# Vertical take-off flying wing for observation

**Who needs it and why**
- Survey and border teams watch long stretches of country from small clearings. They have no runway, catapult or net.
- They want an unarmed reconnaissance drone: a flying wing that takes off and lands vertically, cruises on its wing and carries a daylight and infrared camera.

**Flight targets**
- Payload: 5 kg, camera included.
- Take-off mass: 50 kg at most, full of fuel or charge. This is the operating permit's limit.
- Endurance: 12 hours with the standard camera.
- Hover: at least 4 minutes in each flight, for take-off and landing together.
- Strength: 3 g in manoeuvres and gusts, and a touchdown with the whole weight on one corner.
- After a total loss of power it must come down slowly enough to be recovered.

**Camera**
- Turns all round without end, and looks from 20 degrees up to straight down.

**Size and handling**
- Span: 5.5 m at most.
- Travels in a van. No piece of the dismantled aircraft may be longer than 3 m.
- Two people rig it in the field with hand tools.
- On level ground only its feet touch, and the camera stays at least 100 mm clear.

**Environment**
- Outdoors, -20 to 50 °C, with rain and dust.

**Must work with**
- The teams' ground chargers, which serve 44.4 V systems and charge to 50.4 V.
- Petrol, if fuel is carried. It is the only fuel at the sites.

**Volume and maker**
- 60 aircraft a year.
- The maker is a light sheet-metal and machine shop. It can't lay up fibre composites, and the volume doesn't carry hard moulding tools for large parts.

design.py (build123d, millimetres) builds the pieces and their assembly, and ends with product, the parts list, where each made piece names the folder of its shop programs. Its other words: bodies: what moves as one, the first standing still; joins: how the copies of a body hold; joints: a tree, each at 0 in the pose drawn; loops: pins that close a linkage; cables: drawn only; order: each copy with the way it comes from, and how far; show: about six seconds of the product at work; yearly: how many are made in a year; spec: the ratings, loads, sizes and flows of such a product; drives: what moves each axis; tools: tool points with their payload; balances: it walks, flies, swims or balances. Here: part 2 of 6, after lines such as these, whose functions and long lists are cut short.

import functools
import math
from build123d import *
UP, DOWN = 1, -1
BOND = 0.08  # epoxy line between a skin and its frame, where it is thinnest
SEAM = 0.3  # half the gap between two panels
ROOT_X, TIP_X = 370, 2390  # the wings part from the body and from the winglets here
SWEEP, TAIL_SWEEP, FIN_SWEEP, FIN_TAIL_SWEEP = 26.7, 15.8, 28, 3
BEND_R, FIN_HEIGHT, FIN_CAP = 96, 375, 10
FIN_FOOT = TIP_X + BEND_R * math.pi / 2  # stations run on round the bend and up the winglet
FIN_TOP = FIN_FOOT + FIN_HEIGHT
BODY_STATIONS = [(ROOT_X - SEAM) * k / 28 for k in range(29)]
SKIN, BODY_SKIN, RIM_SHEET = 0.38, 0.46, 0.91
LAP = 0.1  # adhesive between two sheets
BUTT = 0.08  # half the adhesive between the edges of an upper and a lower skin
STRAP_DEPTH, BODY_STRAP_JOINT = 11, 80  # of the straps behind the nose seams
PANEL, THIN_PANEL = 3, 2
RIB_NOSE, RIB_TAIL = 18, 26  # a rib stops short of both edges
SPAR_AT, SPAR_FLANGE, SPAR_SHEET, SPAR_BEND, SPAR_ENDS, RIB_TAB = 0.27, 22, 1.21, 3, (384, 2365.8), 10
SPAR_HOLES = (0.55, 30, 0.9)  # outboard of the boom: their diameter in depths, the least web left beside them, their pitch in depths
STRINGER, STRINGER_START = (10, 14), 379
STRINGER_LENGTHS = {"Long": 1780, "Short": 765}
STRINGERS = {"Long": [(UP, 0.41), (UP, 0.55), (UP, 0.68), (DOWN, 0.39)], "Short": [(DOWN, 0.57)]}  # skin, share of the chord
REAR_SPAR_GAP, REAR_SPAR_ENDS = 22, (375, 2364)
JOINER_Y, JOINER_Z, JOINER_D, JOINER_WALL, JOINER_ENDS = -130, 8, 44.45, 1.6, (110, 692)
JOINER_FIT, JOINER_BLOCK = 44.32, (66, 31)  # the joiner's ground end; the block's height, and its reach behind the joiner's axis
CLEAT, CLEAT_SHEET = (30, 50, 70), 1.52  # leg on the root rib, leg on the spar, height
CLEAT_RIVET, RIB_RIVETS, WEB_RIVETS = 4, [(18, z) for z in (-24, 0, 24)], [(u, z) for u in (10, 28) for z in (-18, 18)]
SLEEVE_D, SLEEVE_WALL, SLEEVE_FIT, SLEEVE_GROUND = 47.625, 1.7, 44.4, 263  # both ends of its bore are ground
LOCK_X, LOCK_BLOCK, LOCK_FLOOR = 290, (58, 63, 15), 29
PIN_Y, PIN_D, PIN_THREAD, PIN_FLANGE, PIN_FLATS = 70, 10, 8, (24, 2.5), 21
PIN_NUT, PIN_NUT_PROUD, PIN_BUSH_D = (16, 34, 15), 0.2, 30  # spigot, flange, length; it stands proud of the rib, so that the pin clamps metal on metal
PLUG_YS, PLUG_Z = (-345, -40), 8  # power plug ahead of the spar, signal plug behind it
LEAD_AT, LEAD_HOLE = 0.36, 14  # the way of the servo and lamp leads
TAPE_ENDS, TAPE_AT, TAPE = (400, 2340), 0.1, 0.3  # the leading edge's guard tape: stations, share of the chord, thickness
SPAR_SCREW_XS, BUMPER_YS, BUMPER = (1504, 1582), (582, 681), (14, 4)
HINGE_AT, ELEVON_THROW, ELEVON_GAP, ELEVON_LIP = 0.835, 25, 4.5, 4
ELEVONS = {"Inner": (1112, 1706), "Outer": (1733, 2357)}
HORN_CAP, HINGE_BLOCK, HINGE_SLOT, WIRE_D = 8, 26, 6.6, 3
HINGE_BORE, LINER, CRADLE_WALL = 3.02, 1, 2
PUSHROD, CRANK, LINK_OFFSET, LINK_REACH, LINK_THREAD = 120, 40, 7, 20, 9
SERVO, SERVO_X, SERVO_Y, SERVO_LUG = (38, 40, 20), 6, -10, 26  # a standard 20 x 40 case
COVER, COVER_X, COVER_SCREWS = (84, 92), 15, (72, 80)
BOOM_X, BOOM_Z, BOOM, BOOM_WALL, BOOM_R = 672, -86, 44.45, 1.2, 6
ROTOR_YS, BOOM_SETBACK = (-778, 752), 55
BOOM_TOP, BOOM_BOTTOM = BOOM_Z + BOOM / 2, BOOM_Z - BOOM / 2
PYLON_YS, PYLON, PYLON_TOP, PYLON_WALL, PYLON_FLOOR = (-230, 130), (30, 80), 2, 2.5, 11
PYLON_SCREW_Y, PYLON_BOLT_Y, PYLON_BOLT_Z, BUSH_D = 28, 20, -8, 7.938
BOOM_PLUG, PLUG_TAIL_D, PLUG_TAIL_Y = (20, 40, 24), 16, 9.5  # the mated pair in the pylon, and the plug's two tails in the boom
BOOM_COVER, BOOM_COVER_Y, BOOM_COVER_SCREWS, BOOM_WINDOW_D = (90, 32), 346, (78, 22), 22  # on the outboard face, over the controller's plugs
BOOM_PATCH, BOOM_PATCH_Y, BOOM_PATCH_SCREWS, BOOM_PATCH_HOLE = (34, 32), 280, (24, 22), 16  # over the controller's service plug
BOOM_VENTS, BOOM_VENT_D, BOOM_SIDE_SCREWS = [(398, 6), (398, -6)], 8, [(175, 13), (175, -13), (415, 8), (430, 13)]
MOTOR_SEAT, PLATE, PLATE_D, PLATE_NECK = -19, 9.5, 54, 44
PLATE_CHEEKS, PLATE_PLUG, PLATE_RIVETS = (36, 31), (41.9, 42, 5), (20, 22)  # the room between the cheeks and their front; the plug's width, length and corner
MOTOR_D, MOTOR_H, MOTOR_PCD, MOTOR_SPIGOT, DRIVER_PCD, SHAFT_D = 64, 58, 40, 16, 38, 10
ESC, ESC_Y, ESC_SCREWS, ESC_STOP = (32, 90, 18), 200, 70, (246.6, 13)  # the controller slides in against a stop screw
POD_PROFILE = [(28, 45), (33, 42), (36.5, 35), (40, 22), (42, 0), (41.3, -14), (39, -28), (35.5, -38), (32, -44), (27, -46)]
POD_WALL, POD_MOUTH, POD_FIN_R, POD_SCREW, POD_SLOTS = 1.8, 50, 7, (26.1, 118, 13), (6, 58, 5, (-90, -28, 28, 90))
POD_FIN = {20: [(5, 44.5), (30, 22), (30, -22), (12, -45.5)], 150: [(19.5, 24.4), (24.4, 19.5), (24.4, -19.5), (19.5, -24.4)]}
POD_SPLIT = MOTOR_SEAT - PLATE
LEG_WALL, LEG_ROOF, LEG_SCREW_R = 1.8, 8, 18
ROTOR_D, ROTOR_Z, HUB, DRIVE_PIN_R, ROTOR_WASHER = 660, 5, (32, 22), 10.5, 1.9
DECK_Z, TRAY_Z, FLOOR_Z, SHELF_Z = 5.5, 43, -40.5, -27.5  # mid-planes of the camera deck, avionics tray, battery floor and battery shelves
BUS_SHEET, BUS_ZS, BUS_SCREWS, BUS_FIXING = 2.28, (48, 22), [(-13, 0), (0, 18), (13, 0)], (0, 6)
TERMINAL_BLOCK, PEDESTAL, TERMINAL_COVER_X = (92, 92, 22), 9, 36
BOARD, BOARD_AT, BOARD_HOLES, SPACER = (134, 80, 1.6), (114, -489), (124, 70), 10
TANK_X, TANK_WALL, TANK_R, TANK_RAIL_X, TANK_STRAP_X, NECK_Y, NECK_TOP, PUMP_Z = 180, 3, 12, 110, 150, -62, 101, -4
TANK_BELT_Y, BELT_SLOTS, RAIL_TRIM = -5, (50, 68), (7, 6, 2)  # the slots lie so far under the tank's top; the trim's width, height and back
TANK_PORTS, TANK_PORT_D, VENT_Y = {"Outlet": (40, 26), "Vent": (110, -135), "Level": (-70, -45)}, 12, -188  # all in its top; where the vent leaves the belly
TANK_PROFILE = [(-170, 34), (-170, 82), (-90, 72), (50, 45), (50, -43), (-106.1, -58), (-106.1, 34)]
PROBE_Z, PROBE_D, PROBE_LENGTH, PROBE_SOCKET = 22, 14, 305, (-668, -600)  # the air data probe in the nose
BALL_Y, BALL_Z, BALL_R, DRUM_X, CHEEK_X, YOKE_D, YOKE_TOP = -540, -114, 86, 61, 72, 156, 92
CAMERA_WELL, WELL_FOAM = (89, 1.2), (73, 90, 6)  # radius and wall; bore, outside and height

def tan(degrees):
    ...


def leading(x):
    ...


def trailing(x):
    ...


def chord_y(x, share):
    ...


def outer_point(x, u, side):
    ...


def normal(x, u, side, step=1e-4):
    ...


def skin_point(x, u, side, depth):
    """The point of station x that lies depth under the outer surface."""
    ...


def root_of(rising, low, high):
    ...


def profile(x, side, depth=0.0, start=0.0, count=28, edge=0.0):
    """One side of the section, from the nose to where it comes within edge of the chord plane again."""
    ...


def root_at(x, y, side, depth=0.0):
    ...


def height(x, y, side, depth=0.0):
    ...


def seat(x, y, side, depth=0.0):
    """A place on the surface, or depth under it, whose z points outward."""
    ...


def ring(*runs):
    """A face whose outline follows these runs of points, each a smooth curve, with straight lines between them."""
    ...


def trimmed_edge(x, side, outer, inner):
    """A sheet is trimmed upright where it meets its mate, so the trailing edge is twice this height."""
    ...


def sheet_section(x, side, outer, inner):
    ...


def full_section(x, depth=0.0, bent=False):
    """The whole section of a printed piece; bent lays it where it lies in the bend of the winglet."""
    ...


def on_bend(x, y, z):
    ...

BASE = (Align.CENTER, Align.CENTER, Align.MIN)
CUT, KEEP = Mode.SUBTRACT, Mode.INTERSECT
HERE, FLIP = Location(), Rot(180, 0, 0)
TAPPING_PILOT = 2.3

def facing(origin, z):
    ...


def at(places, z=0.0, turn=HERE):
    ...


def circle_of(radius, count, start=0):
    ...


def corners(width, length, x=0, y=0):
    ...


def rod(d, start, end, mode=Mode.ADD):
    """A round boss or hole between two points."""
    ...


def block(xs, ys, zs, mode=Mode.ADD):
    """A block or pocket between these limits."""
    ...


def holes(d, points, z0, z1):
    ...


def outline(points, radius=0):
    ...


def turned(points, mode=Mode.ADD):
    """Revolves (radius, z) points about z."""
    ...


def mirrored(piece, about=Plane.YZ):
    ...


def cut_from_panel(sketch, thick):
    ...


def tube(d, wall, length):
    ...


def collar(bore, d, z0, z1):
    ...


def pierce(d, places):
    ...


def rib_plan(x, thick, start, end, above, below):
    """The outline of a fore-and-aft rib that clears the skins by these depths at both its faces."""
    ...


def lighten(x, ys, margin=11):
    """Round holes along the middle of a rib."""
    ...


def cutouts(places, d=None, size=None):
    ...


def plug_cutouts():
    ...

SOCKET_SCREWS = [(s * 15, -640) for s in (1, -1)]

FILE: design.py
def edge_trim(length):
    width, high, back = RAIL_TRIM
    with BuildPart() as part:
        block((-width / 2, width / 2), (-length / 2, length / 2), (-high, 0))
        fillet(part.edges().filter_by(Axis.Y).group_by(Axis.Z)[-1], back)
        block((-PANEL / 2, PANEL / 2), (-length, length), (-high, -back), CUT)
    return part.part


def make_camera_well(half):
    """Closes the nose bay round the camera, from the belly up to the deck."""
    (r, wall), top = CAMERA_WELL, DECK_Z - PANEL / 2
    with BuildPart() as part:
        with BuildPart():
            loft([ring(profile(x, DOWN, BODY_SKIN + BOND)) for x in BODY_STATIONS[:10]])
            mirror(about=Plane.YZ)
            add(Pos(0, BALL_Y, 0) * collar(2 * r, 2 * (r + wall), -100, 1), mode=KEEP)
        add(Pos(0, BALL_Y, 0) * collar(2 * r - 6, 2 * (r + wall + 1), -1, top))
        block((-100, 100), (BALL_Y, BALL_Y + (100 if half == "Front" else -100)), (-100, top), CUT)
    return part.part


SLEEVE_LENGTH = 2 * ROOT_X - 1
SLEEVE_MOUTH = [(SLEEVE_FIT / 2 + 0.38, 0), (SLEEVE_FIT / 2, 2), (SLEEVE_FIT / 2, SLEEVE_GROUND)]


def make_joiner_sleeve():
    """Sleeve, lock blocks and joiners are bonded in one jig with the lock screws in, which lines up their holes."""
    half = SLEEVE_MOUTH + [(SLEEVE_D / 2 - SLEEVE_WALL, SLEEVE_GROUND)]
    with BuildPart() as part:
        turned([(SLEEVE_D / 2, 0), *half, *((r, SLEEVE_LENGTH - z) for r, z in half[::-1]), (SLEEVE_D / 2, SLEEVE_LENGTH)])
        for k in (1, -1):
            rod(6.6, (0, -30, SLEEVE_LENGTH / 2 + k * LOCK_X), (0, 30, SLEEVE_LENGTH / 2 + k * LOCK_X), CUT)
    return part.part


def make_lock_block():
    """Bonded round the sleeve; its screw passes through sleeve and joiner, and keeps the wing on."""
    width, high, thick = LOCK_BLOCK
    with BuildPart() as part:
        with BuildSketch():
            with Locations((0, high / 2 - LOCK_FLOOR)):
                Rectangle(width, high)
            chamfer(vertices(), 13)
            Circle((SLEEVE_D + 0.2) / 2, mode=CUT)
        extrude(amount=thick / 2, both=True)
        rod(6.6, (0, -LOCK_FLOOR, 0), (0, 0, 0), CUT)
        rod(6, (0, 0, 0), (0, high - LOCK_FLOOR, 0), CUT)  # M6
    return part.part


BUSH_OUTSIDE = [(PIN_BUSH_D / 2 - 0.5, 0), (PIN_BUSH_D / 2, 0.5), (PIN_BUSH_D / 2, PANEL), (18.5, PANEL), (18.5, 5.5), (9, 5.5), (9, 14)]
BUSH_BORE = [(PIN_FLANGE[0] / 2 + 0.5, 0), (PIN_FLANGE[0] / 2 + 0.5, 2.2), (5.8, 2.2), (PIN_D / 2, 3), (PIN_D / 2, 14)]  # with room for the pin's flange


def make_pin_bush():
    with BuildPart() as part:
        turned(BUSH_OUTSIDE + BUSH_BORE[::-1])
    return part.part


def make_probe_socket():
    floor = DECK_Z + PANEL / 2
    with BuildPart() as part:
        block((-11, 11), PROBE_SOCKET, (floor, PROBE_Z + 14))
        block((-21, 21), (-648, -632), (floor, floor + 10))
        rod(PROBE_D + 0.3, (0, PROBE_SOCKET[0], PROBE_Z), (0, PROBE_SOCKET[1] - 3, PROBE_Z), CUT)
        rod(10, (0, PROBE_SOCKET[0], PROBE_Z), (0, PROBE_SOCKET[1], PROBE_Z), CUT)
        holes(TAPPING_PILOT, SOCKET_SCREWS, floor, floor + 10)
        holes(TAPPING_PILOT, [(0, PROBE_SOCKET[1] - 10)], PROBE_Z, PROBE_Z + 14)
    return part.part


TERMINAL_Z = sum(BUS_ZS) / 2
BUS_PLACES = [Pos(0, z - TERMINAL_Z, PEDESTAL) * Rot(0, 0, angle) for z, angle in zip(BUS_ZS, (0, 180))]  # plus and minus, on the terminal block
TERMINAL_COVER_SCREWS = [(k * TERMINAL_COVER_X, 0) for k in (1, -1)]


def bus_plan():
    with BuildSketch() as plan:
        add(outline(BUS_SCREWS))
        offset(amount=8)
    return plan.sketch


def make_bus_bar():
    """Each terminal screw goes into a clinch nut in the bar itself, so that no plastic lies in the clamp."""
    with BuildSketch() as plan:
        add(bus_plan())
        cutouts(BUS_SCREWS, 6.4)
        cutouts([BUS_FIXING], 3.4)
    return cut_from_panel(plan.sketch, BUS_SHEET)


def make_terminal_block():
    """Carries the two bus bars clear of the frame, with a wall between them."""
    width, length, high = TERMINAL_BLOCK
    with BuildPart() as part:
        Box(width, length, THIN_PANEL, align=BASE)
        with GridLocations(0, (length - THIN_PANEL) / 2, 1, 3):
            Box(width, THIN_PANEL, high, align=BASE)
        for x, y in TERMINAL_COVER_SCREWS:
            rod(8, (x, y, 0), (x, y, high))
        holes(TAPPING_PILOT, TERMINAL_COVER_SCREWS, high - 10, high)
        for place in BUS_PLACES:
            extrude(place * bus_plan(), PEDESTAL, dir=(0, 0, -1))
            for d, points, depth in ((9.5, BUS_SCREWS, PEDESTAL - THIN_PANEL), (TAPPING_PILOT, [BUS_FIXING], PEDESTAL - 1)):
                with Locations(*[place * Pos(x, y, -depth) for x, y in points]):
                    Cylinder(d / 2, depth, align=BASE, mode=CUT)
    return part.part


def make_terminal_cover():
    with BuildSketch() as plan:
        RectangleRounded(*TERMINAL_BLOCK[:2], 2)
        cutouts(TERMINAL_COVER_SCREWS, 3.4)
    return cut_from_panel(plan.sketch, THIN_PANEL)


def make_power_board():
    with BuildPart() as part:
        with BuildSketch():
            Rectangle(*BOARD[:2])
            cutouts(corners(*BOARD_HOLES), 3.2)
        extrude(amount=BOARD[2])
    return part.part


def tank_body(inset=0.0):
    """The outside of the tank, or with inset its inside."""
    with BuildPart() as part:
        with BuildSketch(Plane.YZ):
            add(outline(TANK_PROFILE))
            if inset:
                offset(amount=-inset, kind=Kind.INTERSECTION)
            for corner in TANK_PROFILE:
                fillet(vertices().sort_by_distance((*corner, 0))[0], TANK_R + inset if corner == TANK_PROFILE[-1] else TANK_R + 2 - inset)
        extrude(amount=TANK_X - inset, both=True)
        fillet(part.faces().filter_by(Plane.YZ).edges(), TANK_R - inset)
        rod(34 - 2 * inset, (0, NECK_Y, 60), (0, NECK_Y, NECK_TOP - inset))
        root = part.edges().filter_by(GeomType.ELLIPSE).filter_by(lambda edge: abs(edge.center().X) < 20)
        fillet(root, 1 + inset)
    return part.part


def tank_seat(x, y):
    """A place on the tank's top, whose z points outward."""
    (y0, z0), (y1, z1) = next(run for run in zip(TANK_PROFILE[1:], TANK_PROFILE[2:]) if run[1][0] > y)
    return Pos(x, y, z0 + (z1 - z0) * (y - y0) / (y1 - y0)) * Rot(math.degrees(math.atan2(z1 - z0, y1 - y0)), 0, 0)


TANK_SEATS = {name: tank_seat(*point) for name, point in TANK_PORTS.items()}
BELT_PLACE = tank_seat(0, TANK_BELT_Y)


def make_tank():
    """Brim-full it brings the aircraft to its take-off mass, so that it can't be overfilled."""
    with BuildPart() as part:
        add(tank_body())
        add(tank_body(TANK_WALL), mode=CUT)
        holes(22, [(0, NECK_Y)], NECK_TOP - 8, NECK_TOP)
        pierce(TANK_PORT_D, TANK_SEATS.values())
    return part.part


# ---------------------------------------------------------------- Wing: skins and frame

HINGE_SWEEP = math.atan((chord_y(TIP_X, HINGE_AT) - chord_y(ROOT_X, HINGE_AT)) / (TIP_X - ROOT_X))
WING_ENDS = (ROOT_X + SEAM, TIP_X - LAP)
BOOM_RIB_X = (PYLON[0] + PANEL) / 2
RIBS = {1: (ROOT_X + 0.5 + PANEL / 2, PANEL), 2: (BOOM_X - BOOM_RIB_X, PANEL), 3: (BOOM_X + BOOM_RIB_X, PANEL), 4: (1101, THIN_PANEL),
        5: (1380, THIN_PANEL), 6: (1719.5, THIN_PANEL), 7: (2015, THIN_PANEL), 8: (2367, THIN_PANEL)}  # station, thickness
TONGUE, TIP_SCREW_YS, ELBOW_SEAM, ELBOW_WALL = 21, (600, 745), 700, 1.5


def hinge_place(x):
    """On the hinge line: x runs along it and y aft."""
    return Pos(x, chord_y(x, HINGE_AT), 0) * Rot(0, 0, math.degrees(HINGE_SWEEP))


def hinge_xs(which):
    start, end = ELEVONS[which]
    return start + HORN_CAP + 11, (start + end) / 2, end - 15


def horn_place(which):
    return hinge_place(ELEVONS[which][0] + HORN_CAP / 2)


def servo_place(which):
    return horn_place(which) * Pos(0, -PUSHROD, 0)


def cover_place(which):
    """The outer face of the servo's cover, tangent to the lower skin; z points into the wing."""
    middle = (servo_place(which) * Pos(COVER_X, SERVO_Y, 0)).position
    skin = Plane(seat(middle.X, middle.Y, DOWN))
    along = Plane(horn_place(which)).x_dir
    return Plane(skin.origin, along - skin.z_dir * along.dot(skin.z_dir), -skin.z_dir).location


TIP_SEATS = {side: [seat(TIP_X - TONGUE / 2, y, side) for y in TIP_SCREW_YS] for side in (DOWN, UP)}
TIP_SCREWS = TIP_SEATS[DOWN] + TIP_SEATS[UP]
SPAR_SEATS = {side: [seat(x, chord_y(x, SPAR_AT) + 0.6 * SPAR_FLANGE, side) for x in SPAR_SCREW_XS] for side in (DOWN, UP)}  # screws that pin the skins while the epoxy sets
CRADLE_SEATS = [seat(*tuple((cover_place("Outer") * Pos(u, v, 0)).position)[:2], UP) for u, v in corners(*COVER_SCREWS)]
SKIN_SEATS = {side: TIP_SEATS[side] + SPAR_SEATS[side] + CRADLE_SEATS * (side == UP) for side in (DOWN, UP)}


def lower_skin_openings():
    """For the pylons and the servo covers."""
    with BuildSketch() as plan:
        with Locations(*[(BOOM_X, y) for y in PYLON_YS]):
            SlotOverall(PYLON[1] + 1, PYLON[0] + 1, rotation=90)
        with Locations(*[tuple(cover_place(which).position)[:2] for which in ELEVONS]):
            RectangleRounded(COVER[0] + 1.2, COVER[1] + 1.2, 6.6, rotation=math.degrees(HINGE_SWEEP))
    return plan.sketch


def wing_skin(side):
    with BuildPart() as part:
        loft([sheet_section(x, side, 0, SKIN) for x in WING_ENDS], ruled=True)
        for which, (start, end) in ELEVONS.items():
            xs, lip = (start - ELEVON_GAP, end + ELEVON_GAP), ELEVON_LIP / math.cos(HINGE_SWEEP)
            extrude(outline([(x, chord_y(x, HINGE_AT) - lip) for x in xs] + [(x, trailing(x) + 5) for x in xs[::-1]]), 60, both=True, mode=CUT)
            if side == DOWN:  # room for the horn
                with Locations(horn_place(which) * Pos(0, -8, 0)):
                    Box(10, 20, 120, mode=CUT)
        if side == DOWN:
            extrude(lower_skin_openings(), -60, mode=CUT)
        pierce(3.2, at(SKIN_SEATS[side], turn=FLIP))
    return part.part


def make_left_upper_skin():
    return wing_skin(UP)


def make_left_lower_skin():
    return wing_skin(DOWN)


def make_right_upper_skin():
    return mirrored(wing_skin(UP))


def make_right_lower_skin():
    return mirrored(wing_skin(DOWN))


STRAP_ENDS = (ROOT_X + 10, TIP_X - TONGUE - 10)
NOSE_STRAP = Plane((STRAP_ENDS[0], leading(STRAP_ENDS[0]), 0), (1, tan(SWEEP), 0), (tan(SWEEP), -1, 0))  # z points forward


def nose_line(x, depth, reach=STRAP_DEPTH):
    """The nose of station x in the strap's own frame, as far as reach behind the leading edge."""
    end = root_at(x, leading(x) + reach, UP, depth)
    points = [skin_point(x, end * abs(k) / 6, UP if k >= 0 else DOWN, depth) for k in range(-6, 7)]
    return [tuple(NOSE_STRAP.to_local_coords(Vector(p))) for p in points]


def make_nose_strap():
    """Joins the two skins from inside, along the leading edge."""
    with BuildPart() as part:
        loft([ring(nose_line(x, SKIN + LAP), nose_line(x, 2 * SKIN + LAP)[::-1]) for x in STRAP_ENDS], ruled=True)
    return part.part


def nose_run(x, depth, end, count=6):
    """The nose of station x, from end(side) on the lower side round to end(side) on the upper one."""
    return [skin_point(x, end(side) * abs(k) / count, side, depth) for k in range(-count, count + 1) for side in [UP if k >= 0 else DOWN]]


def make_edge_tape(wing):
    with BuildPart() as part:
        loft([ring(*(nose_run(x, depth, lambda side: math.sqrt(TAPE_AT), 10)[::way] for depth, way in ((-LAP, 1), (-LAP - TAPE, -1)))) for x in TAPE_ENDS], ruled=True)
    return part.part if wing == "Left" else mirrored(part.part)

def make_body_strap(which):
    """Lies behind the seam of the body's nose and joins its two shells."""
    def section(x):
        end = lambda side: root_of(lambda u: side * outer_point(x, u, side)[2] - STRAP_DEPTH - 1, 0, 0.3)
        return ring(nose_run(x, BODY_SKIN + BOND, end), nose_run(x, BODY_SKIN + BOND + 1.2, end)[::-1])

    start, end = (0, BODY_STRAP_JOINT) if which == "Centre" else (BODY_STRAP_JOINT + SEAM, ROOT_X - 2)
    count = 3 if which == "Centre" else 14
    with BuildPart() as part:
        loft([section(start + (end - start) * k / count) for k in range(count + 1)])
        if which == "Centre":
            mirror(about=Plane.YZ)
    return mirrored(part.part) if which == "Right" else part.part


def spar_point(x):
    """The middle of the web's front face, and the depth of the spar there."""
    y = chord_y(x, SPAR_AT)
    top, bottom = (side * min(side * height(x, y + v, side, SKIN + BOND) for v in (SPAR_BEND + SPAR_SHEET, SPAR_FLANGE)) for side in (UP, DOWN))
    return Vector(x, y, (top + bottom) / 2), top - bottom


(SPAR_ROOT, SPAR_ROOT_DEPTH), (SPAR_TIP, SPAR_TIP_DEPTH) = (spar_point(x) for x in SPAR_ENDS)
SPAR_LENGTH = (SPAR_TIP - SPAR_ROOT).length
SPAR_SWEEP = math.atan2(SPAR_TIP.Y - SPAR_ROOT.Y, SPAR_TIP.X - SPAR_ROOT.X)
SPAR_PLACE = Plane(SPAR_ROOT, SPAR_TIP - SPAR_ROOT, (SPAR_TIP - SPAR_ROOT).cross(Vector(-math.sin(SPAR_SWEEP), math.cos(SPAR_SWEEP), 0))).location
SPLIT_RIBS = list(RIBS)[1:-1]  # in two parts, ahead of the spar and behind it


def spar_depth(u):
    return SPAR_ROOT_DEPTH + (SPAR_TIP_DEPTH - SPAR_ROOT_DEPTH) * u / SPAR_LENGTH


def spar_slots():
    """(place, width) of the slots in the web, for the tabs of the ribs."""
    cos, sin = math.cos(SPAR_SWEEP), math.sin(SPAR_SWEEP)
    return [((x - SPAR_ROOT.X + SPAR_SHEET / 2 * sin) / cos, (thick + SPAR_SHEET * sin) / cos + 2 * LAP) for x, thick in (RIBS[k] for k in SPLIT_RIBS)]


def spar_web_openings():
    """Slots for the ribs, rivet holes for the cleat, and lightening holes between the ribs outboard of the boom."""
    (share, least, pitch), bays = SPAR_HOLES, [u for u, _ in spar_slots()[1:]]
    with BuildSketch() as plan:
        for u, width in spar_slots():
            with Locations((u, 0)):
                Rectangle(width, 2 * (RIB_TAB + 1 + LAP))
        with Locations(*WEB_RIVETS):
            Circle(CLEAT_RIVET / 2 + 0.1)
        for start, end in zip(bays, bays[1:] + [SPAR_LENGTH]):
            depth = spar_depth(end)
            count = int((end - start) / (pitch * depth))
            with Locations(((start + end) / 2, 0)), GridLocations((end - start) / (count + 0.5), 0, count, 1):
                Circle(min(share * depth, depth - least) // 2)
    return plan.sketch


SPAR_PILOTS = [tuple((SPAR_PLACE.inverse() * p).position)[:2] for p in SPAR_SEATS[UP]]


def make_main_spar():
    """A tapered channel as deep as the wing, bonded to both skins."""
    with BuildPart() as part:
        for wall, mode in ((0, Mode.ADD), (SPAR_SHEET, CUT)):
            with BuildPart(mode=mode) as bar:
                half = [(u, spar_depth(u) / 2 - wall) for u in (0, SPAR_LENGTH)]
                extrude(Plane.XZ.offset(-wall) * outline(half + [(x, -z) for x, z in half[::-1]]), SPAR_FLANGE - wall, dir=(0, 1, 0))
                fillet(bar.edges().group_by(Axis.Y)[0].sort_by(SortBy.LENGTH)[-2:], SPAR_BEND + SPAR_SHEET - wall)
        extrude(Plane.XZ * spar_web_openings(), SPAR_SHEET, dir=(0, 1, 0), mode=CUT)
        holes(TAPPING_PILOT, SPAR_PILOTS, -SPAR_ROOT_DEPTH, SPAR_ROOT_DEPTH)
    return part.part


def stringer_place(which, side, share):
    """The middle of the foot that is bonded to the skin; x runs along the stringer and z points outward."""
    start, end = (Vector(skin_point(x, math.sqrt(share), side, SKIN + LAP)) for x in (STRINGER_START, TIP_X - 1))
    along = (end - start).normalized()
    return Plane(start + along * STRINGER_LENGTHS[which] / 2, along, normal(STRINGER_START, math.sqrt(share), side)).location


STRINGER_PLACES = {which: [stringer_place(which, *line) for line in lines] for which, lines in STRINGERS.items()}


def make_stringer(which):
    """An angle that keeps a skin from buckling."""
    foot, web = STRINGER
    with BuildPart() as part:
        with BuildSketch(Plane.YZ):
            for inset, mode in ((0, Mode.ADD), (SKIN, CUT)):
                with Locations((inset - foot / 2, -inset)):
                    RectangleRounded(2 * foot, 2 * web, 2 * SKIN - inset, align=(Align.MIN, Align.MAX), mode=mode)
            Rectangle(foot, 2 * web, mode=KEEP)
        extrude(amount=STRINGER_LENGTHS[which] / 2, both=True)
    return part.part


REAR_SPAR = Plane(hinge_place(ROOT_X) * Pos(0, -REAR_SPAR_GAP - THIN_PANEL / 2, 0) * Rot(90, 0, 0))


def along_rear_spar(x):
    return (x - REAR_SPAR.origin.X) / math.cos(HINGE_SWEEP)


def crossing(thick, other):
    """The width of the slot in which a panel of this thickness crosses the other one at the hinge's sweep."""
    return thick / math.cos(HINGE_SWEEP) + other * math.tan(HINGE_SWEEP) + 0.2


def make_rear_spar():
    """Slots down over the ribs and carries the hinges."""
    def edge(x, side):
        u = along_rear_spar(x)
        faces = [REAR_SPAR.from_local_coords((u, 0, e * THIN_PANEL / 2)) for e in (1, -1)]
        return u, side * min(side * height(p.X, p.Y, side, SKIN + BOND) for p in faces)

    root, tip = REAR_SPAR_ENDS
    with BuildSketch() as plan:
        add(outline([edge(root, DOWN), edge(tip, DOWN), edge(tip, UP), edge(root, UP)]))
        for x, thick in list(RIBS.values())[1:-1]:
            cutouts([(along_rear_spar(x), -20)], size=(crossing(thick, THIN_PANEL), 40))
        cutouts([(REAR_SPAR.to_local_coords(hinge_place(x).position).X, 0) for which in ELEVONS for x in hinge_xs(which)], 5.2)
    return cut_from_panel(plan.sketch, THIN_PANEL)


def lead_point(x):
    """Where the servo and lamp leads pass station x."""
    y = PLUG_YS[1] if x < BOOM_X + 30 else chord_y(x, LEAD_AT)
    return x, y, PLUG_Z if x < BOOM_X + 30 else round((height(x, y, UP) + height(x, y, DOWN)) / 2)


PYLON_LEAD_Z = 26


def web_y(x, behind=0.0):
    """The y of the front face of the spar's web at station x, or of a face that lies so far behind it."""
    return SPAR_ROOT.Y + (x - SPAR_ROOT.X) * math.tan(SPAR_SWEEP) + behind / math.cos(SPAR_SWEEP)


def rib_split(number):
    """Where the nose rib ends and the rib behind the spar begins; each butts against the web, in a fillet of epoxy."""
    x, thick = RIBS[number]
    return web_y(x - thick / 2), web_y(x + thick / 2, SPAR_SHEET)


def make_nose_rib(number):
    """Its tab finds the slot in the spar's web. The skins bear on its outboard edge, and epoxy fills the wedge inboard of that.."""
    (x, thick), (front, back) = RIBS[number], rib_split(number)
    with BuildSketch() as plan:
        add(rib_plan(x, thick, leading(x) + RIB_NOSE, front, SKIN, SKIN))
        with Locations((front, spar_point(x)[0].Z + 1)):
            Rectangle(back - front - 0.1, RIB_TAB, align=Align.MIN)
        if number <= 3:
            cutouts([(PYLON_YS[0] + k * PYLON_BOLT_Y, PYLON_BOLT_Z) for k in (1, -1)], 4.5)
            cutouts([(PYLON_YS[0], PYLON_LEAD_Z)], 26)
            lighten(x, (-300,))
        elif number < 7:
            lighten(x, (chord_y(x, 0.15),), 9)
    return cut_from_panel(plan.sketch, thick)


def make_rib(number):
    """The two end ribs are whole."""
    x, thick = RIBS[number]
    rear = REAR_SPAR.from_local_coords((along_rear_spar(x), 0, 0)).Y
    short = any(start < x < end for start, end in ELEVONS.values())
    front, back = rib_split(number)
    start, end = back if number in SPLIT_RIBS else leading(x) + RIB_NOSE, rear + 6 if short else trailing(x) - RIB_TAIL
    with BuildSketch() as plan:
        add(rib_plan(x, thick, start, end, SKIN + BOND, SKIN + BOND))
        if number in SPLIT_RIBS:
            (middle, depth), edge = spar_point(x), web_y(x + thick / 2, SPAR_FLANGE + 0.3)
            for side in (UP, DOWN):
                z = middle.Z + side * (depth / 2 - SPAR_SHEET - 2 * BOND)
                add(outline([(back, z - side * SPAR_BEND), (back + SPAR_BEND, z), (edge, z), (edge, z + side * 9), (back, z + side * 9)]), mode=CUT)
            with Locations((back, middle.Z - 1)):
                Rectangle(back - front - 0.1, RIB_TAB, align=Align.MAX)
            for side, share in STRINGERS["Long"] + STRINGERS["Short"] * (number <= 3):
                cutouts([(chord_y(x, share), height(x, chord_y(x, share), side))], size=(STRINGER[0] + 7, 2 * STRINGER[1] + 5))
            cutouts([(rear, 20)], size=(crossing(THIN_PANEL, thick), 40))
        if number > 1:
            cutouts([lead_point(x)[1:]], LEAD_HOLE)
        if x > WIRE_START and not short:
            cutouts([(chord_y(x, HINGE_AT), 0)], WIRE_D + 1.5)
        if number <= 3:
            cutouts([(JOINER_Y, JOINER_Z)], JOINER_D + 0.2)
        if number == 1:
            cutouts([(PIN_Y, 0)], PIN_NUT[0] + 0.2)
            cutouts([(CLEAT_PLACE.position.Y + y, CLEAT_PLACE.position.Z + z) for y, z in RIB_RIVETS], CLEAT_RIVET + 0.2)
            plug_cutouts()
            lighten(x, (-425, 16))
        elif number <= 3:
            cutouts([(PYLON_YS[1] + k * PYLON_BOLT_Y, PYLON_BOLT_Z) for k in (1, -1)], 4.5)
            lighten(x, (262,))
        else:
            lighten(x, [chord_y(x, share) for share in ((0.48, 0.615) if number in SPLIT_RIBS else (0.16, 0.56))], 13)
    return cut_from_panel(plan.sketch, thick)


JOINER_NOSE = [(JOINER_FIT / 2 - 0.4, 0), (JOINER_FIT / 2, 3), (JOINER_FIT / 2, ROOT_X - JOINER_ENDS[0])]


CLEAT_X = RIBS[1][0] + PANEL / 2 + LAP
CLEAT_PLACE = Pos(CLEAT_X, web_y(CLEAT_X, SPAR_SHEET + LAP), SPAR_ROOT.Z)
RIB_GRIP, WEB_GRIP = round(CLEAT_SHEET + LAP + PANEL, 2), round(CLEAT_SHEET + LAP + SPAR_SHEET, 2)
RIB_RIVET_SEATS = [CLEAT_PLACE * facing((CLEAT_SHEET - RIB_GRIP, y, z), (-1, 0, 0)) for y, z in RIB_RIVETS]
WEB_RIVET_SEATS = [SPAR_PLACE * facing((u, 0, z), (0, -1, 0)) for u, z in WEB_RIVETS]
CLEAT_HOLES = [(u + (SPAR_ROOT - CLEAT_PLACE.position).dot(Plane(SPAR_PLACE).x_dir), z) for u, z in WEB_RIVETS]  # along its leg on the spar


def make_spar_cleat():
    """Bonded and riveted to both, it carries the joiner's inboard load from the root rib into the spar's web."""
    on_rib, on_spar, high = CLEAT
    t, along = CLEAT_SHEET, Vector(math.cos(SPAR_SWEEP), math.sin(SPAR_SWEEP))
    tip, crook = along * on_spar, Vector(t, t * (math.tan(SPAR_SWEEP) + 1 / math.cos(SPAR_SWEEP)))
    with BuildPart() as part:
        with BuildSketch():
            add(outline([(0, 0), tip, tip + along.rotate(Axis.Z, 90) * t, crook, (t, on_rib), (0, on_rib)]))
            for corner, radius in ((Vector(), 2 * t), (crook, t)):
                fillet(vertices().sort_by_distance(corner)[0], radius)
        extrude(amount=high / 2, both=True)
        for y, z in RIB_RIVETS:
            rod(CLEAT_RIVET + 0.2, (0, y, z), (t, y, z), CUT)
        for run, z in CLEAT_HOLES:
            rod(CLEAT_RIVET + 0.2, along * run + Vector(0, 0, z), along * run + along.rotate(Axis.Z, 90) * t + Vector(0, 0, z), CUT)
    return part.part


def make_joiner_block():
    """Between the two boom ribs, it carries the joiner's outboard load into the spar's web."""
    high, back = JOINER_BLOCK
    half = PYLON[0] / 2 - LAP
    with BuildPart() as part:
        extrude(outline([*((x, web_y(BOOM_X + x, SPAR_SHEET + LAP) - JOINER_Y) for x in (-half, half)), (half, back), (-half, back)]), high / 2, both=True)
        chamfer(part.edges().filter_by(Axis.X).group_by(Axis.Y)[-1], 15)
        rod(JOINER_D + 0.3, (-half, 0, 0), (half, 0, 0), CUT)
    return part.part


def make_nose_block():
    """Between the two nose ribs at the boom, it carries the front pylon's load into the spar's web."""
    half, front = PYLON[0] / 2 - LAP, PYLON_YS[0] + PYLON[1] / 2 + 1.5 - JOINER_Y
    with BuildPart() as part:
        extrude(outline([(-half, front), (half, front), *((x, web_y(BOOM_X + x, -LAP) - JOINER_Y) for x in (half, -half))]), JOINER_BLOCK[0] / 2, both=True)
    return part.part


def make_wing_joiner():
    """Bonded into the first three ribs and the block."""
    length, bore = JOINER_ENDS[1] - JOINER_ENDS[0], JOINER_D / 2 - JOINER_WALL
    with BuildPart() as part:
        turned([*JOINER_NOSE, (JOINER_D / 2, JOINER_NOSE[-1][1]), (JOINER_D / 2, length), (bore, length), (bore, 0)])
        rod(6.6, (0, -30, LOCK_X - JOINER_ENDS[0]), (0, 30, LOCK_X - JOINER_ENDS[0]), CUT)
    return part.part


def make_joiner_nose():
    """Leads the joiner into the sleeve from 5 mm aside."""
    spigot = JOINER_D / 2 - JOINER_WALL - LAP
    with BuildPart() as part:
        turned([(14.5, -18), (17, -18), (JOINER_NOSE[0][0], 0), (spigot, 0), (spigot, 9), (spigot - 0.6, 10), (spigot - 2.5, 10), (spigot - 2.5, 0)])
    return part.part


PIN_PROFILE = [(0, -14), (3.2, -14), (PIN_THREAD / 2, -13.2), (PIN_THREAD / 2, 0), (PIN_FLANGE[0] / 2, 0), (PIN_FLANGE[0] / 2, PIN_FLANGE[1]),
               (4.97, PIN_FLANGE[1]), (4.97, 19), (3.5, 22), (0, 22)]  # M8 below the flange
NUT_SHOULDER = PIN_NUT_PROUD + PANEL + LAP
NUT_OUTSIDE = [(PIN_NUT[0] / 2, 0), (PIN_NUT[0] / 2, NUT_SHOULDER), (PIN_NUT[1] / 2, NUT_SHOULDER), (PIN_NUT[1] / 2, 6), (PIN_NUT[0] / 2, 6), (PIN_NUT[0] / 2, PIN_NUT[2])]
NUT_RELIEF = (8.5, 2.5)  # for the run-out of the pin's thread
PIN_PLACE = facing((ROOT_X + 0.5 - PIN_NUT_PROUD, PIN_Y, 0), (-1, 0, 0))


def make_incidence_pin():
    """Screwed in from outside by its flats, and changed the same way."""
    with BuildPart() as part:
        turned(PIN_PROFILE)
        for k in (1, -1):
            block((k * PIN_FLATS / 2, k * PIN_FLANGE[0]), (-PIN_FLANGE[0], PIN_FLANGE[0]), (0, PIN_FLANGE[1]), CUT)
    return part.part


def make_pin_nut():
    """Its spigot bears in the root rib, and its flange is bonded to the rib's inside."""
    with BuildPart() as part:
        turned([(0, 0), *NUT_OUTSIDE, (0, PIN_NUT[2])])
        holes(PIN_THREAD, [(0, 0)], 0, PIN_NUT[2])  # M8
        holes(NUT_RELIEF[0], [(0, 0)], 0, NUT_RELIEF[1])
    return part.part


# ---------------------------------------------------------------- Elevons

def elevon_line(x, side, depth, gap=0.0, edge=0.0):
    """The round nose and the tail of one side of the elevon's section, which is the same above and below."""
    y = chord_y(x, HINGE_AT)
    tail = profile(x, side, depth, root_at(x, y, side, depth), 6, edge)
    tail[0] = (x, y, tail[0][2])
    r = abs(tail[0][2])
    nose = [(x, y - r * math.cos(a) / math.cos(HINGE_SWEEP), side * r * math.sin(a)) for a in (max(k * math.pi / 12, gap / r) for k in range(6))]
    return nose + tail[:1], tail


def elevon_section(x, depth):
    upper = elevon_line(x, UP, depth)
    return ring(*upper, *([(x, y, -z) for _, y, z in run[::-1]] for run in upper[::-1]))


def elevon_skin(which):
    start, end = ELEVONS[which]
    with BuildPart() as part:
        loft([ring(*elevon_line(x, UP, 0, BUTT, trimmed_edge(x, UP, 0, SKIN)), *(run[::-1] for run in elevon_line(x, UP, SKIN, BUTT, BUTT)[::-1]))
              for x in (start + HORN_CAP + LAP, end)], ruled=True)
        with Locations(*[hinge_place(x) * Pos(0, -12, 0) for x in hinge_xs(which)]):
            Box(HINGE_SLOT + 1, 22, 40, mode=CUT)
    return part.part


def make_elevon_skin(which, hand):
    """Skin A lies on top on the left wing and underneath on the right; skin B the other way round."""
    return elevon_skin(which) if hand == "A" else mirrored(elevon_skin(which), Plane.XY)


def elevon_rib_xs(which):
    start, end = ELEVONS[which]
    return start + HORN_CAP, hinge_xs(which)[1] - HINGE_BLOCK / 2 + 1, end - HINGE_BLOCK


def make_elevon_liner(which, bay):
    """Lies behind the seam of the elevon's nose, from rib to rib, and joins its two skins."""
    def arc(x, depth):
        r = height(x, chord_y(x, HINGE_AT), UP, depth)
        return [(x, chord_y(x, HINGE_AT) - r * math.cos(a) / math.cos(HINGE_SWEEP), r * math.sin(a)) for a in (math.radians(15 * k) for k in range(-4, 5))]

    ribs = elevon_rib_xs(which)
    with BuildPart() as part:
        loft([ring(arc(x, SKIN + BOND), arc(x, SKIN + BOND + LINER)[::-1]) for x in (ribs[bay - 1] + HINGE_BLOCK + 0.5, ribs[bay] - 0.5)], ruled=True)
    return part.part


def hinge_bore(place, mouths):
    """Reamed for the wire, with a cone to lead it in at each (distance along the hinge, way that the cone opens)."""
    with Locations(place * Rot(0, 90, 0)):
        Cylinder(HINGE_BORE / 2, 80, mode=CUT)
    with Locations(*[place * Pos(u + way, 0, 0) * Rot(0, -90 * way, 0) for u, way in mouths]):
        Cone(HINGE_BORE / 2 + 1.5, HINGE_BORE / 2 - 0.3, 2.6, align=BASE, mode=CUT)


def elevon_rib(which, index):
    """A fork for the hinge with a web behind it."""
    (start, end), x = ELEVONS[which], hinge_xs(which)[index]
    x0 = elevon_rib_xs(which)[index]
    web = (x0 + 4, x0 + HINGE_BLOCK) if index < 2 else (x0 - 1, end - 4)
    with BuildPart() as part:
        loft([elevon_section(u, SKIN + LAP) for u in (x0, x0 + HINGE_BLOCK)], ruled=True)
        block((web[0], web[1] + (index < 2)), (chord_y(x, HINGE_AT) + 14, trailing(end)), (-20, 20), CUT)
        block((x0 - 1, x0 + 30), (trailing(x0) - 9, trailing(end) + 5), (-20, 20), CUT)
        if index == 0:
            loft([elevon_section(u, 0) for u in (start, x0)], ruled=True)
            block((start - 1, x0 + 1), (trailing(start) - 3, trailing(end)), (-20, 20), CUT)
            with BuildSketch(Plane(horn_place(which) * Plane.YZ.location)):
                add(outline([(-7, -8), (-5.5, -CRANK), (5.5, -CRANK), (8.5, -8)]))
                with Locations((0, -CRANK)):
                    Circle(5.5)
                    Circle(1.6, mode=CUT)
            extrude(amount=2, both=True)
        with BuildSketch(Plane(hinge_place(x) * Plane.YZ.location)):
            Circle(5.2)
            add(outline([(-1, 5), (-4, 20), (-20, 20), (-20, -20), (-4, -20), (-1, -5)]))
        extrude(amount=HINGE_SLOT / 2, both=True, mode=CUT)
        hinge_bore(hinge_place(x), [(-HINGE_SLOT / 2, 1), ((x0 + HINGE_BLOCK - x) / math.cos(HINGE_SWEEP), 1)])
    return part.part


def make_horn_rib(which, wing):
    return elevon_rib(which, 0) if wing == "Left" else mirrored(elevon_rib(which, 0))


def make_middle_rib(which):
    return elevon_rib(which, 1)


def make_end_rib(which):
    return elevon_rib(which, 2)


def make_hinge_bracket():
    """Its peg finds the hole in the rear spar, to which it is bonded with a wire through all six."""
    with BuildPart() as part:
        with BuildSketch(Plane.YZ):
            Circle(4.5)
            add(outline([(0, 3), (-REAR_SPAR_GAP, 5), (-REAR_SPAR_GAP, -5), (0, -3)]))
        extrude(amount=3, both=True)
        hinge_bore(Location(), [(3, 1), (-3, -1)])
        block((-14, 14), (-REAR_SPAR_GAP, -REAR_SPAR_GAP + 2.5), (-6, 6))
        rod(5, (0, -REAR_SPAR_GAP, 0), (0, -REAR_SPAR_GAP - THIN_PANEL, 0))
    return part.part


WIRE_START, WIRE_LENGTH, WIRE_CHAMFER, WIRE_STOP_X = RIBS[4][0] + 2, 1340, 0.8, TIP_X - 6.5


def make_hinge_wire():
    """Carries both elevons. It lies between the fourth rib and a post in the elbow, and pulls out once the winglet is off."""
    with BuildPart() as part:
        Cylinder(WIRE_D / 2, WIRE_LENGTH, align=BASE)
        chamfer(part.edges().filter_by(GeomType.CIRCLE), WIRE_CHAMFER)
    return part.part


SERVO_SCREWS = [(SERVO_X + SERVO[0] / 2 + k * 10, SERVO_Y + k * SERVO_LUG) for k in (1, -1)]
CRADLE_RIBS, SERVO_LEAD = {"Inner": 4, "Outer": 6}, (36, -5)


@functools.cache
def servo_cradle(which):
    """A box from skin to skin, bonded to both and to a rib, with two seats for the servo and four posts for its cover."""
    here = servo_place(which)
    local, x = here.inverse(), here.position.X
    cover, (rib_x, rib) = local * cover_place(which), RIBS[CRADLE_RIBS[which]]
    u0, v0, floor = cover.position
    within = lambda side: local * Solid.make_loft([ring(profile(u, side, SKIN + BOND), [(u, chord_y(u, 0.95), -80 * side)], [(u, chord_y(u, 0.05), -80 * side)]).outer_wire() for u in (x - 80, x + 110)], True)
    at_rib = lambda v: ((rib_x + rib / 2 + LAP - x) / math.cos(HINGE_SWEEP) + v * math.tan(HINGE_SWEEP), v)
    front, back, outer = v0 - COVER[1] / 2 - 3.5 - CRADLE_WALL, v0 + COVER[1] / 2 + 1 + CRADLE_WALL, u0 + COVER[0] / 2 + 1 + CRADLE_WALL
    posts = [cover * Pos(u, v, BODY_SKIN) for u, v in corners(*COVER_SCREWS)]
    with BuildPart() as part:
        with BuildSketch():
            add(outline([at_rib(front), (outer, front), (outer, back), at_rib(back)]))
            offset(amount=-CRADLE_WALL, kind=Kind.INTERSECTION, mode=CUT)
        extrude(amount=60, both=True)
        add(within(DOWN), mode=KEEP)
        for (u, v), way, wall in zip(SERVO_SCREWS, (1, -1), (back - 1, front + 1)):
            block((u - 4.5, u + 4.5), (v - way * 5, wall), (1.5, 60))
            block((u - 1.5, u + 1.5), (v + way * 6, wall), (floor + 6, 2))
        for post, (_, v) in zip(posts, corners(*COVER_SCREWS)):
            u, y, z = post.position
            with Locations(post):
                Cylinder(4.2, 14, align=BASE)
            top = 60 if which == "Outer" else z + 13
            rod(8, (u, y, z + 12), (u, y, top))
            block((u - 2.5, u + 2.5), (y, back - 1 if v > 0 else front + 1), (z + 2, top))
        add(within(UP), mode=KEEP)
        for place in STRINGER_PLACES["Long"][:3]:
            with Locations(local * place):
                Box(STRINGER_LENGTHS["Long"], STRINGER[0] + 1.4, 2, mode=CUT)
                with Locations((0, -STRINGER[0] / 2 - 0.5, 0)):
                    Box(STRINGER_LENGTHS["Long"], 4, 2 * STRINGER[1] + 1.5, mode=CUT)
        holes(TAPPING_PILOT, SERVO_SCREWS, 1.5, 10.5)
        with Locations(*posts):
            Cylinder(TAPPING_PILOT / 2, 10.5, align=BASE, mode=CUT)
        if which == "Outer":
            with Locations(*[local * p for p in CRADLE_SEATS]):
                Cylinder(TAPPING_PILOT / 2, 22, mode=CUT)
        rod(10, (SERVO_LEAD[0], front - 1, SERVO_LEAD[1]), (SERVO_LEAD[0], front + CRADLE_WALL + 1, SERVO_LEAD[1]), CUT)
    return part.part


def make_servo_cradle(which, wing):
    return servo_cradle(which) if wing == "Left" else mirrored(servo_cradle(which))


def make_servo_cover():
    with BuildSketch() as plan:
        RectangleRounded(*COVER, 6)
        cutouts(corners(*COVER_SCREWS), 3.4)
        with Locations((-COVER_X - 0.5, -SERVO_Y)):
            RectangleRounded(9, 44, 3, mode=CUT)
    return cut_from_panel(plan.sketch, BODY_SKIN)


# ---------------------------------------------------------------- Winglets

FIN_ENDS = (FIN_FOOT + LAP, FIN_TOP - FIN_CAP - LAP)
FINS = [Plane((s * (TIP_X + BEND_R), 0, BEND_R - FIN_FOOT), (0, 0, 1), (-1, 0, 0)).location for s in (1, -1)]
TONGUE_WAY = Vector(1, tan((SWEEP + TAIL_SWEEP) / 2), 0)  # the winglet slides on along the mean sweep
LAMP_Y = round(chord_y(FIN_TOP, 0.33))


@functools.cache
def elbow():
    """The bend between wing and winglet, with a tongue for each."""
    bend = [TIP_X + (FIN_FOOT - TIP_X) * k / 8 for k in range(9)]

    def tongues(depth):
        extrude(full_section(TIP_X, depth), TONGUE * TONGUE_WAY.length, dir=-TONGUE_WAY)
        loft([full_section(x, depth, True) for x in (FIN_FOOT, FIN_FOOT + TONGUE)], ruled=True)

    with BuildPart() as part:
        loft([full_section(x, 0, True) for x in bend])
        tongues(SKIN + LAP)
        with BuildPart(mode=CUT):
            loft([full_section(x, ELBOW_WALL, True) for x in bend])
            tongues(ELBOW_WALL)
            block((TIP_X - 30, TIP_X + 130), (ELBOW_SEAM - ELBOW_WALL, ELBOW_SEAM + ELBOW_WALL), (-30, 130), CUT)
        with Locations(*[p * Pos(0, 0, -1.2) * FLIP for p in TIP_SCREWS]):
            Cylinder(4.5, 8, align=BASE)
        with Locations(*TIP_SCREWS):
            Cylinder(TAPPING_PILOT / 2, 20, mode=CUT)
        with Locations(hinge_place(WIRE_STOP_X)):  # keeps the hinge wire in
            Cylinder(3.5, 14.2)
    return part.part


def make_elbow(wing, half):
    """In two halves that fit the printer."""
    with BuildPart() as part:
        add(elbow())
        block((TIP_X - 30, TIP_X + 130), (ELBOW_SEAM, ELBOW_SEAM + (300 if half == "nose" else -300)), (-30, 130), CUT)
    return part.part if wing == "Left" else mirrored(part.part)


def make_fin_skin(hand):
    with BuildPart() as part:
        loft([sheet_section(x, UP if hand == "A" else DOWN, 0, SKIN) for x in FIN_ENDS], ruled=True)
    return part.part


FIN_SPAR_ENDS = [(x, chord_y(x, 0.25)) for x in (FIN_FOOT + TONGUE + 3, FIN_TOP - FIN_CAP - 18)]
FIN_SPAR_WAY = Vector(*FIN_SPAR_ENDS[1]) - Vector(*FIN_SPAR_ENDS[0])
FIN_SPAR = Plane((*FIN_SPAR_ENDS[0], 0), FIN_SPAR_WAY, FIN_SPAR_WAY.cross(Vector(0, 0, 1))).location


def make_fin_spar():
    length = math.dist(*FIN_SPAR_ENDS)
    foot, top = (height(x, y, UP, SKIN + BOND) for x, y in FIN_SPAR_ENDS)
    return cut_from_panel(outline([(0, -foot), (length, -top), (length, top), (0, foot)]), THIN_PANEL)


def make_fin_strap(half):
    """Fills the winglet's nose and joins its two skins."""
    start, end = FIN_FOOT + TONGUE + 1, FIN_TOP - FIN_CAP - 15
    xs = (start, (start + end - SEAM) / 2) if half == "Lower" else ((start + end + SEAM) / 2, end)
    with BuildPart() as part:
        loft([ring(nose_run(x, SKIN + BOND, lambda side: root_at(x, leading(x) + 8, side))) for x in xs], ruled=True)
    return part.part


def bumper_seat(y):
    """Half way round the outside of the bend."""
    x = (TIP_X + FIN_FOOT) / 2
    here, aft, on = (Vector(on_bend(u, v, height(u, v, DOWN))) for u, v in ((x, y), (x, y + 0.1), (x + 0.1, y)))
    return Plane(here, aft - here, (aft - here).cross(on - here)).location


BUMPER_SEATS = [bumper_seat(y) for y in BUMPER_YS]


def make_fin_cap():
    with BuildPart() as part:
        loft([full_section(x) for x in (FIN_TOP - FIN_CAP, FIN_TOP)], ruled=True)
        loft([full_section(x, SKIN + LAP) for x in (FIN_TOP - FIN_CAP - 14, FIN_TOP - FIN_CAP)], ruled=True)
        rod(5.2, (FIN_TOP - 30, LAMP_Y, 0), (FIN_TOP, LAMP_Y, 0), CUT)
    return part.part


# ---------------------------------------------------------------- Booms, pods and rotors

BOOM_ENDS = (ROTOR_YS[0] + BOOM_SETBACK, ROTOR_YS[1] - BOOM_SETBACK)
POD_ENDS = (Pos(0, ROTOR_YS[0], 0), Pos(0, ROTOR_YS[1], 0) * Rot(0, 0, 180))  # on the boom's axis; y points along the boom
PODS = [Pos(s * BOOM_X, 0, BOOM_Z) * end for s in (1, -1) for end in POD_ENDS]  # left front, left rear, right front, right rear
OUTBOARD = (1, -1, -1, 1)  # the way to the wing tip along each pod's own x
PLUG_RIVETS, PLUG_RIVET = corners(*PLATE_RIVETS, 0, BOOM_SETBACK + PLATE_PLUG[1] / 2), (4, round(MOTOR_SEAT + BOOM / 2, 2))  # diameter, grip
POD_SEATS = [facing((k * POD_SCREW[0], POD_SCREW[1], j * POD_SCREW[2]), (k, 0, 0)) for k in (1, -1) for j in (1, -1)]
STOP_SCREWS = [(ESC_STOP[0], k * ESC_STOP[1]) for k in (1, -1)]
BOOM_SCREW_YS = [y + k * PYLON_SCREW_Y for y in PYLON_YS for k in (-1, 1)]

DRIVER_SEAT = MOTOR_SEAT + MOTOR_H
HUB_SEAT = ROTOR_Z - BOOM_Z - HUB[1] / 2


def boom_holes(hand):
    """(place, way in, diameter) of each hole in a wall of the left (1) or right (-1) boom."""
    top, bottom, inboard, half = (0, 0, -1), (0, 0, 1), (-hand, 0, 0), BOOM / 2
    found = [((0, y, half), top, 8) for y in BOOM_SCREW_YS] + [((0, y, -half), bottom, 5.5) for y in BOOM_SCREW_YS]
    found += [((0, PYLON_YS[0] + k * PLUG_TAIL_Y, half), top, PLUG_TAIL_D) for k in (1, -1)]
    for y0, way in zip(ROTOR_YS, (1, -1)):
        found += [((x, y0 + way * y, -half), bottom, PLUG_RIVET[0] + 0.2) for x, y in PLUG_RIVETS]
        found += [((0, y0 + way * (ESC_Y + k * ESC_SCREWS / 2), half), top, 3.4) for k in (1, -1)]
        found += [((k * half, y0 + way * POD_SCREW[1], j * POD_SCREW[2]), (-k, 0, 0), TAPPING_PILOT) for k in (1, -1) for j in (1, -1)]
        pilots = STOP_SCREWS + BOOM_SIDE_SCREWS + corners(*BOOM_COVER_SCREWS, BOOM_COVER_Y) + corners(*BOOM_PATCH_SCREWS, BOOM_PATCH_Y)
        for d, points in ((TAPPING_PILOT, pilots), (BOOM_VENT_D, BOOM_VENTS), (BOOM_PATCH_HOLE, [(BOOM_PATCH_Y, 0)])):
            found += [((hand * half, y0 + way * y, z), inboard, d) for y, z in points]
        found += [((hand * half, y0 + way * BOOM_COVER_Y + k * BOOM_COVER[0] / 5, 0), inboard, BOOM_WINDOW_D) for k in (1, -1)]
    return found


def make_boom(hand):
    with BuildPart() as part:
        with BuildSketch(Plane.XZ.offset(-BOOM_ENDS[1])):
            RectangleRounded(BOOM, BOOM, BOOM_R)
            offset(amount=-BOOM_WALL, mode=CUT)
        extrude(amount=BOOM_ENDS[1] - BOOM_ENDS[0])
        for at, way, d in boom_holes(hand):
            rod(d, at, Vector(at) + Vector(way) * 3, CUT)
    return part.part


def make_boom_cover(size=BOOM_COVER, screws=BOOM_COVER_SCREWS):
    with BuildSketch() as plan:
        RectangleRounded(*size, 4)
        cutouts(corners(*screws), 3.4)
    return cut_from_panel(plan.sketch, BODY_SKIN)


def make_boom_patch():
    return make_boom_cover(BOOM_PATCH, BOOM_PATCH_SCREWS)


def make_boom_bush():
    """Takes the squeeze of a boom screw."""
    return tube(BUSH_D, BOOM_WALL, BOOM - BOOM_WALL)


PYLON_HEIGHT, PYLON_SPACER = PYLON_TOP - BOOM_TOP, PYLON[0] - 2 * PYLON_WALL - LAP


def make_pylon_spacer():
    """Takes the squeeze of a bolt across the hollow pylon."""
    return tube(BUSH_D, BOOM_WALL, PYLON_SPACER)


def plug_plan(inset=0.0, keyed=False):
    """The outline of the boom's connector; a flat at one end keys its nose."""
    with BuildSketch() as plan:
        SlotOverall(BOOM_PLUG[1] - 2 * inset, BOOM_PLUG[0] - 2 * inset, rotation=90)
        if keyed:
            cutouts([(0, BOOM_PLUG[1] / 2 - inset)], size=(BOOM_PLUG[0], 5))
    return plan.sketch


def make_pylon():
    """Bolted between the two boom ribs."""
    with BuildPart() as part:
        with BuildSketch():
            SlotOverall(PYLON[1], PYLON[0], rotation=90)
        extrude(amount=PYLON_HEIGHT)
        with BuildSketch(Plane.XY.offset(PYLON_FLOOR)):
            SlotOverall(PYLON[1] - 2 * PYLON_WALL, PYLON[0] - 2 * PYLON_WALL, rotation=90)
        extrude(amount=PYLON_HEIGHT, mode=CUT)
        extrude(plug_plan(), PYLON_FLOOR, mode=CUT)
        holes(5, [(0, k * PYLON_SCREW_Y) for k in (1, -1)], 0, PYLON_FLOOR)  # M5
        for k in (1, -1):
            rod(4.5, (-PYLON[0], k * PYLON_BOLT_Y, PYLON_BOLT_Z - BOOM_TOP), (PYLON[0], k * PYLON_BOLT_Y, PYLON_BOLT_Z - BOOM_TOP), CUT)
    return part.part


MOTOR_SCREWS = circle_of(MOTOR_PCD / 2, 4, 45)  # the motor's base: four M4 on a 40 mm circle
LEG_SCREWS, SOLE_FLOOR = circle_of(LEG_SCREW_R, 4), POD_PROFILE[-1][1]
TIE_HOLES = [(k * 14, 44) for k in (1, -1)]  # a tie keeps the motor's leads down, clear of its bell


def plate_plan(end):
    """The disc under the motor, and its neck as far as end."""
    with BuildSketch() as plan:
        Circle(PLATE_D / 2)
        Rectangle(PLATE_NECK, end, align=(Align.CENTER, Align.MIN))
        fillet(vertices().filter_by(lambda v: 5 < v.Y < PLATE_D / 2), 12)
    return plan.sketch


def plug_section():
    with BuildSketch() as section:
        RectangleRounded(PLATE_PLUG[0], PLATE_PLUG[0], PLATE_PLUG[2])
    return section.sketch


def make_motor_plate():
    """Carries motor and leg. Two cheeks as high as the boom run on as a plug, which is bonded to its floor and side walls and riveted;
    the controller slides in between them.."""
    (room, front), (wide, long, _) = PLATE_CHEEKS, PLATE_PLUG
    with BuildPart() as part:
        extrude(Pos(0, 0, POD_SPLIT) * plate_plan(BOOM_SETBACK), PLATE)
        block((-PLATE_NECK / 2, PLATE_NECK / 2), (front, BOOM_SETBACK), (MOTOR_SEAT, wide / 2))
        extrude(Plane.XZ.offset(-BOOM_SETBACK) * plug_section(), -long)
        block((-room / 2, room / 2), (front, BOOM_SETBACK + long), (MOTOR_SEAT, wide), CUT)
        for d, points in ((MOTOR_SPIGOT + 0.5, [(0, 0)]), (4.5, MOTOR_SCREWS), (PLUG_RIVET[0] + 0.2, PLUG_RIVETS + TIE_HOLES), (5, LEG_SCREWS)):  # the last are M5
            holes(d, points, POD_SPLIT, MOTOR_SEAT)
    return part.part


def pod_body(wall=0.0):
    """The barrel and the fin that runs from it into the boom; with wall, the room inside."""
    barrel = [(r - wall, z * (1 - wall / POD_PROFILE[0][1]), 0) for r, z in POD_PROFILE]
    with BuildPart() as part:
        revolve(Plane.XZ * ring(barrel, [(0, barrel[-1][1], 0)], [(0, barrel[0][1], 0)]), Axis.Z)
        for y, half in POD_FIN.items():
            with BuildSketch(Plane.XZ.offset(-y)):
                add(outline(half + [(-x, z) for x, z in half[::-1]], POD_FIN_R))
                if wall:
                    offset(amount=-wall, kind=Kind.INTERSECTION)
        loft(ruled=True)
    return part.part


@functools.cache
def pod_shell():
    with BuildPart() as part:
        add(pod_body())
        add(pod_body(POD_WALL), mode=CUT)
    return part.part
